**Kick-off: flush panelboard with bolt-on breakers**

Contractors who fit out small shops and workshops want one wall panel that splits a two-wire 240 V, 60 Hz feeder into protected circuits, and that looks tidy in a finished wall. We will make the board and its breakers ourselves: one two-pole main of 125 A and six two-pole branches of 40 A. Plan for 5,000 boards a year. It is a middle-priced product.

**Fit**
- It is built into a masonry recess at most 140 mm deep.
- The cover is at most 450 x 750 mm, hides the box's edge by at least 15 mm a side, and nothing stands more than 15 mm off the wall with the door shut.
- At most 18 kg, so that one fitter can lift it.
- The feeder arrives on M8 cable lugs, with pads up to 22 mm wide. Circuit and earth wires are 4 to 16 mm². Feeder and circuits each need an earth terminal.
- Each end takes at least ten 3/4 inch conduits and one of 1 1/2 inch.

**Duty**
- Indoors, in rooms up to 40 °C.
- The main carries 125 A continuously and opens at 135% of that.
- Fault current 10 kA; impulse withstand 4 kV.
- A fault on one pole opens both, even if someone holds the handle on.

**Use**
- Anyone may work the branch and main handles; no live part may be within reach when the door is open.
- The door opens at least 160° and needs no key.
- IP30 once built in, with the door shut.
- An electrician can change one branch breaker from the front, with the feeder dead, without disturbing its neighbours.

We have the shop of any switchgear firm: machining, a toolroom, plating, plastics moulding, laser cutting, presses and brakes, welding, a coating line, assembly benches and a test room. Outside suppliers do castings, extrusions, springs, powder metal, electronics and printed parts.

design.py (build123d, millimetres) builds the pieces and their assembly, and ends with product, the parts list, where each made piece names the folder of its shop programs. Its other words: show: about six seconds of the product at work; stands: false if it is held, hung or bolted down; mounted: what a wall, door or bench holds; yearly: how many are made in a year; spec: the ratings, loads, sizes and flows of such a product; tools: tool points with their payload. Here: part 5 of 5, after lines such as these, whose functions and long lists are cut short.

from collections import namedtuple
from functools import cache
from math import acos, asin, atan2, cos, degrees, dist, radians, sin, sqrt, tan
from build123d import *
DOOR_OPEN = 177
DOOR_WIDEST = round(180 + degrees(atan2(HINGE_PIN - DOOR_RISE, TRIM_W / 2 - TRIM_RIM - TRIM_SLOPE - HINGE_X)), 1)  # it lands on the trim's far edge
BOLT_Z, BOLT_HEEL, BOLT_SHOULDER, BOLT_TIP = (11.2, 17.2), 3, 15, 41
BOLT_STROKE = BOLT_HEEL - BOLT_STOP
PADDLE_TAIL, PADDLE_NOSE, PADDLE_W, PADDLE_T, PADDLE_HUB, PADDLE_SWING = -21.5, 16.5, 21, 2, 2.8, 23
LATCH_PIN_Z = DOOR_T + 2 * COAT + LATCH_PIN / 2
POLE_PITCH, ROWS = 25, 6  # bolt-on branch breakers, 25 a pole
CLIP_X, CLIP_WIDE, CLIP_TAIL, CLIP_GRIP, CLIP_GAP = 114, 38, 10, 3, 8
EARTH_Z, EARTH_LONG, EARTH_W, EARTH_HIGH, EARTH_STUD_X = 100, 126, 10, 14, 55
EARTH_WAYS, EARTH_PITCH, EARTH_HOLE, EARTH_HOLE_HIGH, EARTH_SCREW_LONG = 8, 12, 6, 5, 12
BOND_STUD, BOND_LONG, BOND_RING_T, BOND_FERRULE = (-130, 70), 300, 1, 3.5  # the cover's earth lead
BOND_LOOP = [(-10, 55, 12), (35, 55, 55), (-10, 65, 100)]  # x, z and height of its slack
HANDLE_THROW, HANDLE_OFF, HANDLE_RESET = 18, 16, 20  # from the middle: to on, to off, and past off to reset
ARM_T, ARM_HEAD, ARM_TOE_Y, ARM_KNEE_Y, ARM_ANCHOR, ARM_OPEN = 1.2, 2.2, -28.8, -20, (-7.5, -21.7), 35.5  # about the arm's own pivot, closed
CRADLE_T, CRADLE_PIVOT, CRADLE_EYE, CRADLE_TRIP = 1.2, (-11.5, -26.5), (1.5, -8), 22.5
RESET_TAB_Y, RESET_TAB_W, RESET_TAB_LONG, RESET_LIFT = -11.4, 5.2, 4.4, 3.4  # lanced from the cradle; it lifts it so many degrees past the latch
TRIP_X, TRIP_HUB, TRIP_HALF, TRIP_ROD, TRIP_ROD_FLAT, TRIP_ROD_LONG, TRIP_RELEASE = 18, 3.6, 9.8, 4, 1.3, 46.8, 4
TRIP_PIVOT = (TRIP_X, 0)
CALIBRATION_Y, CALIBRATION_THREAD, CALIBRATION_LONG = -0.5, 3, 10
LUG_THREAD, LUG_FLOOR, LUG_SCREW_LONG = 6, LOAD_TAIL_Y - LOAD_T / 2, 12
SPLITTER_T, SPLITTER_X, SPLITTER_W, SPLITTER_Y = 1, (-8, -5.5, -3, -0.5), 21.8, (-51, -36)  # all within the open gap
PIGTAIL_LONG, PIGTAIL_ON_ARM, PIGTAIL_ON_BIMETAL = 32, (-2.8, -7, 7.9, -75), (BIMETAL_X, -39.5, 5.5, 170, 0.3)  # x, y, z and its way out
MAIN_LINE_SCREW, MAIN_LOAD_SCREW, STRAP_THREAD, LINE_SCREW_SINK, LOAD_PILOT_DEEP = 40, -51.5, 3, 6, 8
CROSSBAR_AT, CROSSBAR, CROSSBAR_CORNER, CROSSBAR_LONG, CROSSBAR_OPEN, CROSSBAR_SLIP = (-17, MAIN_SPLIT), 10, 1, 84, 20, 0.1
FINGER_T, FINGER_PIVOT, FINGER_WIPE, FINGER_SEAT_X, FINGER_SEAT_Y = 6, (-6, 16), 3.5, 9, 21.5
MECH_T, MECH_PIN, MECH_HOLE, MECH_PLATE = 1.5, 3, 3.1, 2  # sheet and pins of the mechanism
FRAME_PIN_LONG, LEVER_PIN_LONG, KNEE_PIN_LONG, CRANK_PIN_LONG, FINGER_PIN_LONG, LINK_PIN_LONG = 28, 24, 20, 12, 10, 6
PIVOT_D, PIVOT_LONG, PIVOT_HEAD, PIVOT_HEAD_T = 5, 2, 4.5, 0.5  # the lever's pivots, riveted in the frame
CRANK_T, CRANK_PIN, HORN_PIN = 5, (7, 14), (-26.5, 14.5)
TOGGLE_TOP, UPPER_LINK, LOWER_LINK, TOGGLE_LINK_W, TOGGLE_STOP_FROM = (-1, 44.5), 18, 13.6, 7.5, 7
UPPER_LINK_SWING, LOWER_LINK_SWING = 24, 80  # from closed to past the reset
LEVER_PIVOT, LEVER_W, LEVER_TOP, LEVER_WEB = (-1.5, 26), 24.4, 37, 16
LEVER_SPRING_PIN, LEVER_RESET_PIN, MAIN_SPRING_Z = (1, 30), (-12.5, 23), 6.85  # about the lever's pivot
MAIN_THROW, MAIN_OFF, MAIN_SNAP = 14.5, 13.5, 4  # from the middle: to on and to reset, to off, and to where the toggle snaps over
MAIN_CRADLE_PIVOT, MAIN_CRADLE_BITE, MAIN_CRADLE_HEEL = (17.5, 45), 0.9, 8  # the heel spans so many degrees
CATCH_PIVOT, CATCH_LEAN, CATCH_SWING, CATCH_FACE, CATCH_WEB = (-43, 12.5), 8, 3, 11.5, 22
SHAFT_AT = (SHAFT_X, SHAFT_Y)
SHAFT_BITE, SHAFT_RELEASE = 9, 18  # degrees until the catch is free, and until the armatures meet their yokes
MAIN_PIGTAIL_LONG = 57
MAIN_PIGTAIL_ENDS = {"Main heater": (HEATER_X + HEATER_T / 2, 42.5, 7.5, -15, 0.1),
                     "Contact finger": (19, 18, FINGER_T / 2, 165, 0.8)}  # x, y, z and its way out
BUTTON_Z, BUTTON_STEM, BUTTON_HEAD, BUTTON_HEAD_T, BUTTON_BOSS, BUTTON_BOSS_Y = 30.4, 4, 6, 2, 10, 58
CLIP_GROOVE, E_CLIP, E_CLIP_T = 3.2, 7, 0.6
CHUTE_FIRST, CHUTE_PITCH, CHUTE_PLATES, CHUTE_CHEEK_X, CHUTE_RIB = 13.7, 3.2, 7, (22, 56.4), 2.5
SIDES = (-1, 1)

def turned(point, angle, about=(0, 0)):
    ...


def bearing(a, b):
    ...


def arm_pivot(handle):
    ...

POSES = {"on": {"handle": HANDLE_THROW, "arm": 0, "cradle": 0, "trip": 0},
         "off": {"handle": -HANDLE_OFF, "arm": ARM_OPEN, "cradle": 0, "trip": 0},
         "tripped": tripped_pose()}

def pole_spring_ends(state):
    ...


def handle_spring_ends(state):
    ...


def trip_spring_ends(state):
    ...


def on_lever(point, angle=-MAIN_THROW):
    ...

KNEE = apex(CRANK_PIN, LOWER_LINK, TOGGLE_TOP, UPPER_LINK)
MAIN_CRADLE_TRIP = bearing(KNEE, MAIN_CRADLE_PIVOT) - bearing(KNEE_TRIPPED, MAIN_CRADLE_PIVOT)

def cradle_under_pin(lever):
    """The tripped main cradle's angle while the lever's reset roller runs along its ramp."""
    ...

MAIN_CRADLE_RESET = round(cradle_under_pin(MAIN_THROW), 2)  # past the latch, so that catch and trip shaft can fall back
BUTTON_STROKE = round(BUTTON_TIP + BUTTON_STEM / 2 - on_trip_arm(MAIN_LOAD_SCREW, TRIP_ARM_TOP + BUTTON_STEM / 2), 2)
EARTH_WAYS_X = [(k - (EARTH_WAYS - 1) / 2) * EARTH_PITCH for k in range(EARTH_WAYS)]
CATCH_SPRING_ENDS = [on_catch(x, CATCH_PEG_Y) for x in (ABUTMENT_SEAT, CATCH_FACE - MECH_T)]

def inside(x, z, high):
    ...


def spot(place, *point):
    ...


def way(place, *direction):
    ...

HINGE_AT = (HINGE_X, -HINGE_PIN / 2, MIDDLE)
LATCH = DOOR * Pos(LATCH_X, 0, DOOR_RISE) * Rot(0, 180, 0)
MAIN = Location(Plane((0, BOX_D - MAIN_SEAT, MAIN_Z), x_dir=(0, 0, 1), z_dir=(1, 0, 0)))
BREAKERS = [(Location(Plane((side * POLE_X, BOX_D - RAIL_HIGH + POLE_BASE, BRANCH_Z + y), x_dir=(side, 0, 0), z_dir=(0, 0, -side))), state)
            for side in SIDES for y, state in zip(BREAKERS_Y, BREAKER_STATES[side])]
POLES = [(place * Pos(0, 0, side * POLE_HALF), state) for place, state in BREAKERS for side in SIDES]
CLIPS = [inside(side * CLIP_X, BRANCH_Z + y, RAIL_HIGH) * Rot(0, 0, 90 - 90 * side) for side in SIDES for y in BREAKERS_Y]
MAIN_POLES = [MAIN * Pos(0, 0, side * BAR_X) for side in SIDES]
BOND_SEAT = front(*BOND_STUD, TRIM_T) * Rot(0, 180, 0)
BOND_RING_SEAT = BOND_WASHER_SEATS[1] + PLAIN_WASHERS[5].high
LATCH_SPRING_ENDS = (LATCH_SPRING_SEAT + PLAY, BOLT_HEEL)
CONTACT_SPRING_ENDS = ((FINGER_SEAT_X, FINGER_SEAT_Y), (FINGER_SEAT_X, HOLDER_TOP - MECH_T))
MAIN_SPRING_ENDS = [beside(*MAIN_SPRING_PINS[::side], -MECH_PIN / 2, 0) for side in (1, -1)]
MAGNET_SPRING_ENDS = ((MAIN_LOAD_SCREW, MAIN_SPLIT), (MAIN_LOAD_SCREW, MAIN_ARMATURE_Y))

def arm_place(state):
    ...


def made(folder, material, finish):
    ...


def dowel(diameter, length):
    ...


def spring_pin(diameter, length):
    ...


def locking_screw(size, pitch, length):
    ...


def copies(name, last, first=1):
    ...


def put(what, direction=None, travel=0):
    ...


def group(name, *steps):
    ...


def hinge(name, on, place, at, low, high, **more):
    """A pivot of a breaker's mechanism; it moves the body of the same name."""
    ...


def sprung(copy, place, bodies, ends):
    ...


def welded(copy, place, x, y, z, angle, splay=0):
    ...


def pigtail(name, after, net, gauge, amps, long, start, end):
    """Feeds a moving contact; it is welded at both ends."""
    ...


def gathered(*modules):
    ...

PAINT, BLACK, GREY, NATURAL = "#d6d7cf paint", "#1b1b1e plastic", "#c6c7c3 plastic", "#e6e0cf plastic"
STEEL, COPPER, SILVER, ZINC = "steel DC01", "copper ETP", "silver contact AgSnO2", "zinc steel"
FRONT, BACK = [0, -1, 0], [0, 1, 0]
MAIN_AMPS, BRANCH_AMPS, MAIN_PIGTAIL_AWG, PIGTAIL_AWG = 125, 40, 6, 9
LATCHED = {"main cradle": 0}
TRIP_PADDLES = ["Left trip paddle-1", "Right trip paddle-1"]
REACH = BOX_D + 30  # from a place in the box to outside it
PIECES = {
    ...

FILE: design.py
    "Yoke": made("yoke", STEEL, ZINC),
    "Load strap": made("load_strap", COPPER, "tin"),
    "Calibration screw": locking_screw(CALIBRATION_THREAD, 0.5, CALIBRATION_LONG),
    "Lug": made("lug", "aluminium 6061-T6", "tin"),
    "Lug screw": {"bought": f"ISO4026 M{LUG_THREAD}x{LUG_SCREW_LONG}"},
    "Arc splitter": made("arc_splitter", STEEL, ZINC),

    "Back sheet": made("back_sheet", "vulcanised fibre", BLACK),
    "Main base": made("main_base", "BMC", GREY),
    "Main cover": made("main_cover", "BMC", GREY),
    "Trip button": made("trip_button", "PBT-GF30 V0", "#c0281e plastic"),
    "Button clip": {"bought": f"DIN6799 {CLIP_GROOVE}"},
    "Main cover screw": {"bought": "TAPPING 3.5x32"},
    "Main fixing screw": {"bought": "ISO7045 M4x10"},
    "Mechanism frame": made("mechanism_frame", STEEL, ZINC),
    "Frame nut": {"bought": "CLINCH M3"},
    "Frame screw": locking_screw(3, 0.5, 6),
    "Frame pin": dowel(MECH_PIN, FRAME_PIN_LONG),
    "Lever pivot pin": {**made("lever_pivot_pin", "cold-heading steel C10C", ZINC), "set": True},
    "Handle lever": made("handle_lever", STEEL, ZINC),
    "Lever pin": spring_pin(MECH_PIN, LEVER_PIN_LONG),
    "Reset pin": dowel(MECH_PIN, LEVER_PIN_LONG),
    "Reset roller": made("reset_roller", "mild steel S235", "blackened steel"),
    "Main spring": made("main_spring", "spring steel", "steel"),
    "Main handle": made("main_handle", "bakelite", BLACK),
    "Handle screw": {"bought": "TAPPING 2.9x9.5"},
    "Main cradle": made("main_cradle", STEEL, ZINC),
    "Cradle spacer": made("cradle_spacer", "mild steel S235", ZINC),
    "Main catch": made("main_catch", STEEL, ZINC),
    "Catch spring": made("catch_spring", "spring steel", "steel"),
    "Upper link": made("upper_link", STEEL, ZINC),
    "Lower link": made("lower_link", STEEL, ZINC),
    "Toggle pin": dowel(MECH_PIN, LINK_PIN_LONG),
    "Knee pin": dowel(MECH_PIN, KNEE_PIN_LONG),
    "Crank": made("crank", "sintered steel", "blackened steel"),
    "Crank pin": dowel(MECH_PIN, CRANK_PIN_LONG),
    "Horn pin": spring_pin(MECH_PIN, LEVER_PIN_LONG),
    "Crossbar": made("crossbar", "BMC", GREY),
    "Finger holder": made("finger_holder", STEEL, ZINC),
    "Contact finger": made("contact_finger", COPPER, "copper"),
    "Finger pin": dowel(MECH_PIN, FINGER_PIN_LONG),
    "Contact spring": made("contact_spring", "spring steel", "steel"),
    "Main moving contact": made("main_tip", SILVER, "silver"),
    "Main fixed contact": made("main_tip", SILVER, "silver"),
    "Main line strap": made("main_line_strap", COPPER, "silver"),
    "Main load strap": made("main_load_strap", COPPER, "silver"),
    "Main heater": made("main_heater", "manganin copper alloy", "copper"),
    "Strap screw": locking_screw(STRAP_THREAD, 0.5, 6),
    "Yoke screw": {"bought": "TAPPING 2.9x13"},
    "Main bimetal": made("main_bimetal", "bimetal strip steel", "steel"),
    "Main calibration screw": {"bought": f"ISO4026 M{CALIBRATION_THREAD}x{CALIBRATION_LONG}"},
    "Calibration nut": {"bought": f"ISO4032 M{CALIBRATION_THREAD}"},
    "Main yoke": made("main_yoke", STEEL, ZINC),
    "Main armature": made("main_armature", STEEL, ZINC),
    "Armature screw": {"bought": "TAPPING 2.9x9.5"},
    "Armature spring": made("armature_spring", "spring steel", "steel"),
    "Left trip paddle": made("left_trip_paddle", "PBT-GF30 V0", NATURAL),
    "Right trip paddle": made("right_trip_paddle", "PBT-GF30 V0", NATURAL),
    "Trip shaft": made("trip_shaft", "case-hardening steel 16MnCr5", "blackened steel"),
    "Chute plate": {**made("chute_plate", STEEL, ZINC), "set": True},
    "Chute cheek": made("chute_cheek", "vulcanised fibre", "#8c2a22 plastic"),
    "Chute guard": made("chute_guard", "vulcanised fibre", "#8c2a22 plastic"),
}


def branch_pole(k, breaker):
    """Pole k of the twelve. Current: line strap, contacts, arm, pigtail, bimetal, load strap, lug."""
    place, state = POLES[k - 1]
    pose, tripped = POSES[state], state == "tripped"
    alike = sum(s == state for _, s in POLES[:k])
    toggle_spring, handle_spring = f"Toggle spring {state}-{alike}", f"Handle spring {state}-{alike}"
    trip_spring = f"Trip spring tripped-{alike}" if tripped else f"Trip spring-{sum(s != 'tripped' for _, s in POLES[:k])}"
    handle, trip, arm, cradle = f"branch {breaker}", f"trip {breaker}", f"arm {k}", f"cradle {k}"
    side, line_end, load_end = way(place, 0, 0, 1), way(place, -1, 0, 0), way(place, 1, 0, 0)
    rocked, splitters = pose["arm"] - pose["handle"], copies("Arc splitter", len(SPLITTER_X) * k, len(SPLITTER_X) * (k - 1) + 1)
    # a breaker's second pole is built on top of its first, over the trip rod
    start, rod = ([put(f"Pole base-{k}")], [f"Trip rod-{breaker}"]) if k % 2 else ([put(f"@pole {k - 1}"), put(f"Pole base-{k}", side, 30)], [])
    return {
        "bodies": {arm: [f"Contact arm-{k}", f"Moving contact-{k}", f"Anchor pin-{k}"], cradle: [f"Cradle-{k}", f"Kicker pin-{k}"]},
        "joints": [hinge(arm, handle, place, arm_pivot(pose["handle"]), -HANDLE_THROW - rocked, ARM_OPEN + HANDLE_RESET + 2 * RESET_LIFT - rocked),
                   hinge(cradle, "frame", place, CRADLE_PIVOT, -CRADLE_TRIP - pose["cradle"], RESET_LIFT - pose["cradle"])],
        # past the dead centre the toggle spring throws the arm onto its stop, before the kicker is met; shut, the arm stands on its silver crown.
        "followers": [{"joint": cradle, "between": [f"Cradle-{k}", f"Armature-{k}", f"Pole handle-{k}"], "toward": -1},
                      {"joint": arm, "between": [f"Contact arm-{k}", f"Fixed contact-{k}", f"Kicker pin-{k}"], "toward": -1}],
        "springs": [sprung(toggle_spring, place, (arm, cradle), pole_spring_ends(state)), sprung(trip_spring, place, (trip, "frame"), trip_spring_ends(state)),
                    sprung(handle_spring, place, ("frame", handle), handle_spring_ends(state))],
        "harnesses": [pigtail(f"Pigtail {k}", f"@trip unit {k}", f"circuit {k}", PIGTAIL_AWG, BRANCH_AMPS, PIGTAIL_LONG,
                              welded(f"Contact arm-{k}", place * arm_place(state), *PIGTAIL_ON_ARM), welded(f"Bimetal-{k}", place, *PIGTAIL_ON_BIMETAL))],
        "joins": [[f"Fixed contact-{k}", f"Line strap-{k}", "solder"], [f"Moving contact-{k}", f"Contact arm-{k}", "solder"],
                  [f"Bimetal-{k}", f"Load strap-{k}", "solder"], [f"Anchor pin-{k}", f"Contact arm-{k}", "press"],
                  [f"Kicker pin-{k}", f"Cradle-{k}", "press"], [f"Trip lever-{k}", f"Armature-{k}", "overmould"],
                  [f"Load strap-{k}", f"Pole base-{k}", "glue"]],
        "order": [
            group(f"line side {k}", put(f"Line strap-{k}"), put(f"Fixed contact-{k}", load_end, 10)),
            group(f"latch {k}", put(f"Armature-{k}"), put(f"Trip lever-{k}", FRONT, 20)),
            group(f"trip unit {k}", put(f"Bimetal-{k}"), put(f"Load strap-{k}", load_end, 30), put([f"Calibration screw-{k}", f"Lug-{k}"], load_end, 20),
                  put(f"Lug screw-{k}", FRONT, 20), put(f"Yoke-{k}", BACK, 45), put(f"@latch {k}", side, 25)),
            # the works are hooked up in a nest with the base's three pivots, and slid from there onto the cradle pin
            group(f"works {k}", put(f"Contact arm-{k}"), put(f"Moving contact-{k}", way(place, *turned((-1, 0), pose["arm"])), 10),
                  put(f"Pole handle-{k}", side, 25), put(f"Cradle-{k}", line_end, 45), put(f"Kicker pin-{k}", side, 20),
                  put(toggle_spring, BACK, 30), put(f"Anchor pin-{k}", side, 20), put(f"@trip unit {k}", load_end, 20)),
            group(f"pole {k}", *start, put([f"@line side {k}", handle_spring, f"Cradle pin-{k}"], side, 30),
                  put([f"@works {k}", *splitters], side, 30), put([trip_spring, *rod], side, 30), put(f"Pole cover-{k}", side, 30))],
    }


def thrown(angle, *breakers):
    """The joint values at which these breakers' handles stand so far from the middle."""
    return {f"branch {n}": round(angle - POSES[state]["handle"], 2) for n, (_, state) in enumerate(BREAKERS, 1) if n in breakers}


def branch_breaker(n):
    place, state = BREAKERS[n - 1]
    pose, pair, side = POSES[state], (2 * n - 1, 2 * n), way(place, 0, 0, 1)
    handle, trip, rivets = f"branch {n}", f"trip {n}", copies("Case rivet", 4 * n, 4 * n - 3)
    outer, caps = (f"Pole base-{pair[0]}", f"Pole cover-{pair[1]}"), [f"Rod cap-{k}" for k in pair]
    reset_first = {"after": thrown(-HANDLE_RESET, n)} if state == "tripped" else {}
    shared = {
        "bodies": {handle: [f"Handle tie-{n}", f"Tie pin-{n}", *[f"Pole handle-{k}" for k in pair]],
                   trip: [f"Trip rod-{n}", *[f"{name}-{k}" for name in ("Trip lever", "Armature") for k in pair]]},
        "joints": [hinge(handle, "frame", place, (0, 0), -HANDLE_RESET - pose["handle"], HANDLE_THROW - pose["handle"]),
                   hinge(trip, "frame", place, TRIP_PIVOT, -pose["trip"], TRIP_RELEASE - pose["trip"], **reset_first)],
        "joins": [[f"Tie pin-{n}", f"Handle tie-{n}", "stake"]] + [[f"Trip rod-{n}", f"Trip lever-{k}", "glue"] for k in pair]
        + [[rivet, half, "stake"] for rivet in rivets for half in outer] + [[cap, half, "glue"] for cap, half in zip(caps, outer)],
    }
    riveted = group(f"breaker {n}", put(f"@pole {pair[1]}"), put([*rivets, caps[1]], side, 60), put(caps[0], way(place, 0, 0, -1), 10),
                    put(f"Handle tie-{n}", way(place, *turned((0, 1), pose["handle"])), 20), put(f"Tie pin-{n}", side, 50))
    return gathered(shared, *(branch_pole(k, n) for k in pair), {"order": [riveted]})


def main_pole(k):
    """Current: line strap, contacts, finger, two pigtails, heater, load strap."""
    place, finger = MAIN_POLES[k - 1], f"finger {k}"
    plates, cheeks = copies("Chute plate", CHUTE_PLATES * k, CHUTE_PLATES * (k - 1) + 1), copies("Chute cheek", 2 * k, 2 * k - 1)
    return {
        "bodies": {finger: [f"Contact finger-{k}", f"Main moving contact-{k}"]},
        "joints": [hinge(finger, "crossbar", place, FINGER_PIVOT, -FINGER_WIPE, 0.5)],  # a short circuit blows it further open
        "followers": [{"joint": finger, "between": [f"Main moving contact-{k}", f"Main fixed contact-{k}"], "toward": -1}],
        "springs": [sprung(f"Contact spring-{k}", place, (finger, "crossbar"), CONTACT_SPRING_ENDS),
                    sprung(f"Armature spring-{k}", place, ("frame", "main trip"), MAGNET_SPRING_ENDS)],
        "harnesses": [pigtail(f"Main pigtail {k} {name}", "@mechanism", f"L{k}", MAIN_PIGTAIL_AWG, MAIN_AMPS / 2, MAIN_PIGTAIL_LONG,
                              *[welded(f"{piece}-{k}", place, x, y, side * z, angle, side * splay)
                                for piece, (x, y, z, angle, splay) in MAIN_PIGTAIL_ENDS.items()])
                      for name, side in zip(("left", "right"), SIDES)],
        "joins": [*[[f"{one}-{k}", f"{other}-{k}", "solder"] for one, other in (
                      ("Main fixed contact", "Main line strap"), ("Main moving contact", "Contact finger"),
                      ("Main heater", "Main load strap"), ("Main bimetal", "Main heater"))],
                  [f"Finger holder-{k}", "Crossbar-1", "crimp"], [f"Finger pin-{k}", f"Finger holder-{k}", "press"],
                  ["Trip shaft-1", TRIP_PADDLES[k - 1], "glue"], *[[plate, cheek, "stake"] for plate in plates for cheek in cheeks]],
        "order": [
            group(f"main line side {k}", put(f"Main line strap-{k}"), put(f"Main fixed contact-{k}", FRONT, 20)),
            group(f"main load side {k}", put(f"Main heater-{k}"), put(f"Main bimetal-{k}", FRONT, 50), put(f"Main load strap-{k}", FRONT, 50),
                  *[put(f"{name}-{k}", [0, 0, 1], 20) for name in ("Main calibration screw", "Calibration nut")], put(f"Calibration nut-{k + 2}", [0, 0, -1], 20)),
            group(f"tipped finger {k}", put(f"Contact finger-{k}"), put(f"Main moving contact-{k}", BACK, 20)),
            group(f"paddle {k}", put(TRIP_PADDLES[k - 1]), put(f"Main armature-{k}", BACK, 20), put(f"Armature screw-{k}", BACK, 20)),
            group(f"chute {k}", put(cheeks[0]), put([*plates, f"Chute guard-{k}"], [1, 0, 0], 10), put(cheeks[1], [1, 0, 0], 10))],
    }


def main_breaker():
    left, right = [-1, 0, 0], [1, 0, 0]
    toggle = {
        "bodies": {"main": ["Handle lever-1", "Main handle-1", "Handle screw-1", "Lever pin-1", "Reset pin-1"], "reset roller": ["Reset roller-1"],
                   "crossbar": ["Crossbar-1", "Crank pin-1", "Horn pin-1", *copies("Crank", 2), *copies("Finger holder", 2), *copies("Finger pin", 2)],
                   "lower link": ["Lower link-1"], "upper links": [*copies("Upper link", 2), "Knee pin-1"],
                   "main cradle": ["Main cradle-1", *copies("Toggle pin", 2)], "main catch": ["Main catch-1"],
                   "main trip": ["Trip shaft-1", *TRIP_PADDLES, *copies("Main armature", 2), *copies("Armature screw", 2)],
                   "trip button": ["Trip button-1", "Button clip-1"]},
        "joints": [hinge("main", "frame", MAIN, LEVER_PIVOT, 0, 2 * MAIN_THROW, after={"crossbar": CROSSBAR_OPEN, "main cradle": MAIN_CRADLE_RESET}),
                   {"name": "trip button", "type": "slide", "on": "frame", "moves": "trip button", "at": spot(MAIN, MAIN_LOAD_SCREW, BUTTON_BOSS_Y, BUTTON_Z),
                    "axis": BACK, "range": [0, BUTTON_STROKE], "holds_by": ["Trip button-1", "Right trip paddle-1"]},
                   {"name": "reset roller", "type": "hinge", "on": "main", "moves": "reset roller", "at": spot(MAIN, *on_lever(LEVER_RESET_PIN)), "axis": right},
                   hinge("main trip", "frame", MAIN, SHAFT_AT, 0, SHAFT_RELEASE),
                   hinge("main catch", "frame", MAIN, CATCH_PIVOT, 0, CATCH_SWING, after={"trip button": BUTTON_STROKE}),
                   hinge("crossbar", "frame", MAIN, CROSSBAR_AT, 0, CROSSBAR_OPEN, after=LATCHED),
                   # trip-free: the cradle rises with the handle held on
                   hinge("main cradle", "frame", MAIN, MAIN_CRADLE_PIVOT, -MAIN_CRADLE_TRIP, MAIN_CRADLE_RESET, holds_by=["Main cradle-1", "Main catch-1"],
                         after={"trip button": BUTTON_STROKE, "main catch": CATCH_SWING, "crossbar": CROSSBAR_OPEN}),
                   hinge("upper links", "main cradle", MAIN, TOGGLE_TOP, -UPPER_LINK_SWING, 0),
                   hinge("lower link", "upper links", MAIN, KNEE, -1, LOWER_LINK_SWING)],
        "loops": [{"between": ["lower link", "crossbar"], "at": spot(MAIN, *CRANK_PIN), "axis": right}],
        "followers": [{"joint": "main trip", "between": ["Right trip paddle-1", "Trip button-1"], "toward": -1}],
        "stops": [{"joint": joint, "at": at, "between": pair} for joint, at, *pair in (
            ("main", 0, "Main handle-1", "Main cover-1"), ("main", 2 * MAIN_THROW, "Main handle-1", "Main cover-1"),
            ("trip button", 0, "Button clip-1", "Main cover-1"), ("trip button", BUTTON_STROKE, "Trip button-1", "Main cover-1"),
            ("upper links", 0, "Upper link-1", "Toggle pin-2"), ("crossbar", CROSSBAR_OPEN, "Crank-1", "Mechanism frame-1"),
            ("main cradle", round(-MAIN_CRADLE_TRIP, 2), "Upper link-1", "Toggle pin-2"))],
        "springs": [sprung("Catch spring-1", MAIN, ("frame", "main catch"), CATCH_SPRING_ENDS),
                    *[sprung(spring, MAIN * Pos(0, 0, side * MAIN_SPRING_Z), ("upper links", "main"), MAIN_SPRING_ENDS)
                      for spring, side in zip(copies("Main spring", 2), SIDES)]],
        # the crossbar's square carries the cranks' torque; the glue only fills its play
        "joins": [[one, other, how] for ones, others, how in (
            (["Crossbar-1"], copies("Crank", 2), "glue"), (["Crank pin-1", "Horn pin-1"], copies("Crank", 2), "press"),
            (copies("Toggle pin", 2), ["Main cradle-1"], "press"), (["Knee pin-1"], copies("Upper link", 2), "press"),
            (copies("Frame pin", 2) + copies("Frame nut", 2), ["Mechanism frame-1"], "press"), (copies("Lever pivot pin", 2), ["Mechanism frame-1"], "stake"),
            (["Lever pin-1", "Reset pin-1"], ["Handle lever-1"], "press")) for one in ones for other in others],
    }
    order = [
        group("toggle", put("Main cradle-1"), put(copies("Toggle pin", 2), right, 20), put("Upper link-1", left, 20), put("Knee pin-1", right, 30),
              put("Lower link-1", right, 20), put("Upper link-2", right, 20), put("Crank pin-1", right, 20), put("Crank-1", left, 20),
              put("Crank-2", right, 20), put("Horn pin-1", right, 30)),
        group("lever", put("Handle lever-1"), put("Main handle-1", way(MAIN, *turned((0, 1), -MAIN_THROW)), 20),
              put("Handle screw-1", way(MAIN, *turned((0, -1), -MAIN_THROW)), 70), put("Reset roller-1", [0, 0, -1], 30),
              put(["Lever pin-1", "Reset pin-1"], right, 30)),
        group("mechanism", put("Mechanism frame-1"), put(copies("Frame nut", 2), FRONT, 50), put("Lever pivot pin-1", right, 10),
              put("Lever pivot pin-2", left, 10), put("Main catch-1", FRONT, 60), put(["Frame pin-1", "Trip shaft-1"], right, 90),
              {"put": ["@toggle"], "path": [[0, 0, 8], [0, -70, 0]]}, put(copies("Cradle spacer", 2), FRONT, 20), put(["Frame pin-2", "Crossbar-1"], right, 90),
              put(copies("Main spring", 2), way(MAIN, *turned((1, 0), bearing(*MAIN_SPRING_ENDS))), 40),
              {"put": ["@lever"], "path": [way(MAIN, *turned((0, 2 * PIVOT_D), -MAIN_THROW)), [0, -70, 0]]},
              put("Catch spring-1", way(MAIN, *turned((-1, 0), CATCH_LEAN)), 25),
              put("Finger holder-1", left, 30), put("Finger holder-2", right, 30), put(copies("Contact spring", 2), BACK, 40),
              put("@tipped finger 1", BACK, 60), put("@tipped finger 2", BACK, 60), put("Finger pin-1", left, 20), put("Finger pin-2", right, 20)),
        group("main lid", put("Main cover-1"), put("Trip button-1", FRONT, 30), {"put": ["Button clip-1"], "path": [[0, 0, E_CLIP], [0, 40, 0]]}),
        group("main breaker", put("Main base-1"), put(copies("Terminal nut", 4) + copies("Main yoke", 2), FRONT, 40),
              *[put(f"@main {end} side {k}", FRONT, 60) for end in ("line", "load") for k in (1, 2)], put("@mechanism", FRONT, 70),
              put(copies("Frame screw", 2) + copies("Strap screw", 2), BACK, 20), put(copies("Yoke screw", 2), FRONT, 60),
              put(copies("Armature spring", 2), FRONT, 60), put("@paddle 1", left, 40), put("@paddle 2", right, 40),
              put("@chute 1", FRONT, 70), put("@chute 2", FRONT, 70), put("@main lid", FRONT, 80), put(copies("Main cover screw", 4), FRONT, 60))]
    return gathered(toggle, main_pole(1), main_pole(2), {"order": order})


def cover_bond():
    """From the earth bar's first way to the stud behind the trim, with slack enough to draw the cover forward and undo it."""
    way_in = inside(EARTH_WAYS_X[0], EARTH_Z - EARTH_W / 2, EARTH_HOLE_HIGH)
    return {"name": "Cover bond", "after": "Bond washer-2",  # its screw in the bar is run down only when the cover goes on
            "ends": {"bar": {"on": "Earth bar-1", "by": "ferrule", "at": spot(way_in, 0, 0, 0), "out": [0, 0, -1]},
                     "cover": {"on": "Bond stud-1", "by": "ring M5", "at": spot(BOND_SEAT, 0, 0, BOND_RING_SEAT), "out": [1, 0, 0], "row": BACK}},
            "runs": [["bar", BOND_LONG, *[spot(inside(*point), 0, 0, 0) for point in BOND_LOOP], "cover"]],
            "wires": [["PE", "bar.1", "cover.1", "6 mm2 flex green-yellow"]]}

def cabinet():
    outer, inner = way(LATCH, 0, 0, -1), way(LATCH, 0, 0, 1)
    latch_spring = [(x, 0, sum(BOLT_Z) / 2) for x in LATCH_SPRING_ENDS]
    return {
        "bodies": {"frame": ["Box-1"],
                   "door": ["Door-1", "Directory card-1", "Latch housing-1", "Latch plate-1", "Latch pin-1", "Latch spring-1",
                            *copies("Latch screw", 2), *copies("Hinge pin", 2)],
                   "paddle": ["Latch paddle-1"], "bolt": ["Latch bolt-1"]},
        "joints": [{"name": "door", "type": "hinge", "on": "frame", "moves": "door", "at": HINGE_AT, "axis": [0, 0, 1],
                    "range": [-DOOR_OPEN, DOOR_WIDEST - DOOR_OPEN], "after": {"paddle": PADDLE_SWING}, "holds_by": "hand"},
                   {"name": "paddle", "type": "hinge", "on": "door", "moves": "paddle", "at": spot(LATCH, 0, 0, LATCH_PIN_Z), "axis": way(LATCH, 0, -1, 0),
                    "range": [0, PADDLE_SWING]},
                   {"name": "bolt", "type": "slide", "on": "door", "moves": "bolt", "at": spot(LATCH, *latch_spring[1]), "axis": way(LATCH, -1, 0, 0),
                    "range": [0, BOLT_STROKE]}],
        "stops": [{"joint": "bolt", "at": at, "between": ["Latch bolt-1", "Latch housing-1"]} for at in (0, BOLT_STROKE)]
        + [{"joint": "door", "at": at - DOOR_OPEN, "between": ["Door-1", stop]} for at, stop in ((0, "Dead front-1"), (DOOR_WIDEST, "Trim-1"))],
        "followers": [{"joint": "bolt", "between": ["Latch bolt-1", "Latch paddle-1"], "toward": -1}],
        "springs": [sprung("Latch spring-1", LATCH, ("door", "bolt"), latch_spring)],
        "harnesses": [cover_bond()],
        # spot welds between sheets, plug welds at posts, projection welds at pins, stud welds
        "joins": [*[[copy, "Box-1", "weld"] for copy in ("Mounting pan-1", *copies("End wall", 2), *copies("Post", 4), *copies("Earth stud", 2))],
                  *[[stud, "Mounting pan-1", "weld"] for stud in copies("Carrier stud", 4)],
                  *[[copy, "Trim-1", "weld"] for copy in ("Dead front-1", "Bond stud-1", *copies("Hinge leaf", 2))],
                  *[[pin, "Door-1", "weld"] for pin in copies("Hinge pin", 2)],
                  *[[barrier, "Bus carrier-1", "glue"] for barrier in copies("Phase barrier", ROWS + 1)],
                  ["Arc liner-1", "Dead front-1", "glue"], ["Directory card-1", "Door-1", "glue"], ["Latch pin-1", "Latch housing-1", "stake"]],
        # box and cover are coated once they are welded, before anything is screwed or glued on
        "order": [
            group("cover", put("Trim-1"), put([*copies("Hinge leaf", 2), "Bond stud-1"], BACK, 20), put("Dead front-1", BACK, 40), put("Door-1", FRONT, 20),
                  put(copies("Hinge pin", 2), [0, 0, 1], 50), put("Directory card-1", inner, 10), put("Latch housing-1", outer, 30),
                  put("Latch paddle-1", outer, 30), put("Latch pin-1", [0, 0, -1], 60), put("Latch bolt-1", inner, 20),
                  put("Latch spring-1", inner, 20), put("Latch plate-1", inner, 20), put(copies("Latch screw", 2), inner, 20),
                  *[put(copy, BACK, 25) for copy in ("Arc liner-1", "Bond washer-1", "Bond nut-1", "Bond washer-2", "Stud washer-7", "Stud nut-7")])],
    }


def final_assembly():
    nutted = {"pan": ("Mounting pan-1", copies("Rail nut", len(CLIPS))), "pedestal": ("Pedestal-1", copies("Pedestal nut", 2)),
              **{f"connector {k}": (f"Branch connector-{k}", copies("Connector nut", 2 * k, 2 * k - 1)) for k in range(1, ROWS + 1)}}
    steps = ["@pan", copies("Post", 4) + copies("Earth stud", 2) + copies("Carrier stud", 4), "@pedestal", copies("Pedestal screw", 4),
             ["Bus carrier-1", "Earth bar-1"], copies("Stud washer", 6), copies("Stud nut", 6), copies("Earth screw", EARTH_WAYS),
             copies("Terminal nut", 6, 5), copies("Bus bar", 2), copies("Bar screw", 4), *[f"@connector {k + 1}" for k in range(ROWS)],
             copies("Bus lock washer", ROWS), copies("Bus screw", ROWS), copies("Phase barrier", ROWS + 1),
             "Back sheet-1", "@main breaker", copies("Main fixing screw", 2), copies("Main link", 2),
             copies("Terminal washer", 6), copies("Terminal bolt", 6),
             *[f"@breaker {n + 1}" for n in range(len(BREAKERS))], copies("Bus lock washer", 3 * ROWS, ROWS + 1), copies("Bus screw", 3 * ROWS, ROWS + 1)]
    clips = [{"put": copies("Breaker clip", last, last - 2), "path": [[side * 2 * CLIP_GRIP, 0, 0], [0, -REACH, 0]]} for side, last in zip(SIDES, (3, 6))]
    return {"joins": [[nut, sheet, "press"] for sheet, nuts in nutted.values() for nut in nuts],
            "order": [*[group(name, put(sheet), put(nuts, BACK, 20)) for name, (sheet, nuts) in nutted.items()],
                      put("Box-1"), put("End wall-1", [0, 0, -1], 30), put("End wall-2", [0, 0, 1], 30), *[put(step, FRONT, REACH) for step in steps],
                      *clips, *[put(step, FRONT, REACH) for step in (copies("Clip screw", 6), "@cover", copies("Cover nut", 4))]]}


def show():
    def move(seconds, joints, **more):
        return {"move": {name: round(value, 2) for name, value in joints.items()}, "seconds": seconds, **more}

    opened = {"crossbar": CROSSBAR_OPEN}
    return [
        # the button trips the main breaker, and its handle resets it
        move(0.15, {"trip button": BUTTON_STROKE}), move(0.05, {"main catch": CATCH_SWING}), move(0.1, {**opened, "main cradle": -MAIN_CRADLE_TRIP}),
        *[move(0.12, {"main": MAIN_THROW + lever, **opened, "main cradle": cradle_under_pin(lever)}, steady=True)
          for lever in (k * MAIN_THROW / 3 for k in range(4))],
        move(0.05, {"main catch": 0}), move(0.05, {"trip button": 0}), move(0.05, {"main": MAIN_THROW + MAIN_OFF, **opened, **LATCHED}),
        # the two tripped branches are reset, and all go on
        move(0.4, thrown(-HANDLE_RESET, 1, 3)), move(0.1, {f"trip {n}": -POSES["tripped"]["trip"] for n in (1, 3)}), move(0.6, thrown(HANDLE_THROW, 1, 3, 4, 5, 6)),
        # the main snaps on, and branch 2 trips
        move(0.4, {"main": MAIN_THROW - MAIN_SNAP}), move(0.1, {"crossbar": 0, **LATCHED}), move(0.1, {"main": 0}),
        move(0.3, {"trip 2": TRIP_RELEASE}), move(0.1, thrown(POSES["tripped"]["handle"], 2)),
        # the door is shut and latched, and opened again
        *[step for door in (-DOOR_OPEN, 0) for step in (move(0.25, {"paddle": PADDLE_SWING}), move(1.2, {"door": door}), move(0.25, {"paddle": 0}))]]


# Supply: a two-wire feeder, 240 V 60 Hz, on the main's M8 line terminals; 125 A through links and bars of 20 x 5 copper;
# six circuits of 40 A leave from the branch lugs. Pigtails feed the moving contacts: two of AWG 6 in each main pole, one of
# AWG 9 in each branch pole. Feeder and branch cables are laid on site, through the knockouts.
# Earth: the cables' earth wires meet on the earth bar, which stands on two studs of the box; a lead of 6 mm2 bonds the cover to it.
# The door carries nothing electric, and is earthed through its hinges, which stay bare inside.
# Switching: a branch pole snaps open with its handle 2 degrees past the middle, and shut 4 before on; it opens 10, also with the handle held.
# Protection: a branch pole shuts with 3.7 N and trips at once from about 650 A, a main pole with 13 N and from about 1500 A.
# Below that the bimetals trip; their screws are set at the works, to hold the rated current and to open at 135% of it.
# The main's are set for 167 A with terminals and air cool.
# Grease, for life: on the latch bolt's bevel and guide, and on the pivots, latch faces, trip shaft and reset roller of the breakers.
product = {
    "name": "Bolt-on breaker panelboard",
    "yearly": 5000,
    "pieces": PIECES,
    **gathered(cabinet(), main_breaker(), *(branch_breaker(n + 1) for n in range(len(BREAKERS))), final_assembly()),
    "stands": False,
    "mounted": ["Box-1"],
    "show": show(),
    "spec": {"grams": 14900,
             "volts": 240, "amps": MAIN_AMPS, "hz": 60, "watts_lost": 48, "cooling": "AN",
             "hot": dict.fromkeys(copies("Main heater", 2), 105),  # with 6 W each at the rated current, in a room at 40 C
             "ka": 10, "bil_kv": 4,
             "ip": 30,  # with the door shut and the box set in its wall, which covers the holes in its back and corners
             "work": [{"drive": "paddle", "by": "finger", "out": "bolt", "travel": 5}],
             "mates": [["Main line strap-1", "lug M8"], ["Main line strap-2", "lug M8"]],
             "swap": {"pull": FRONT, "grip": "Pole cover-1", "release": "line screws and clip", "live": False, "tools": True}},
}
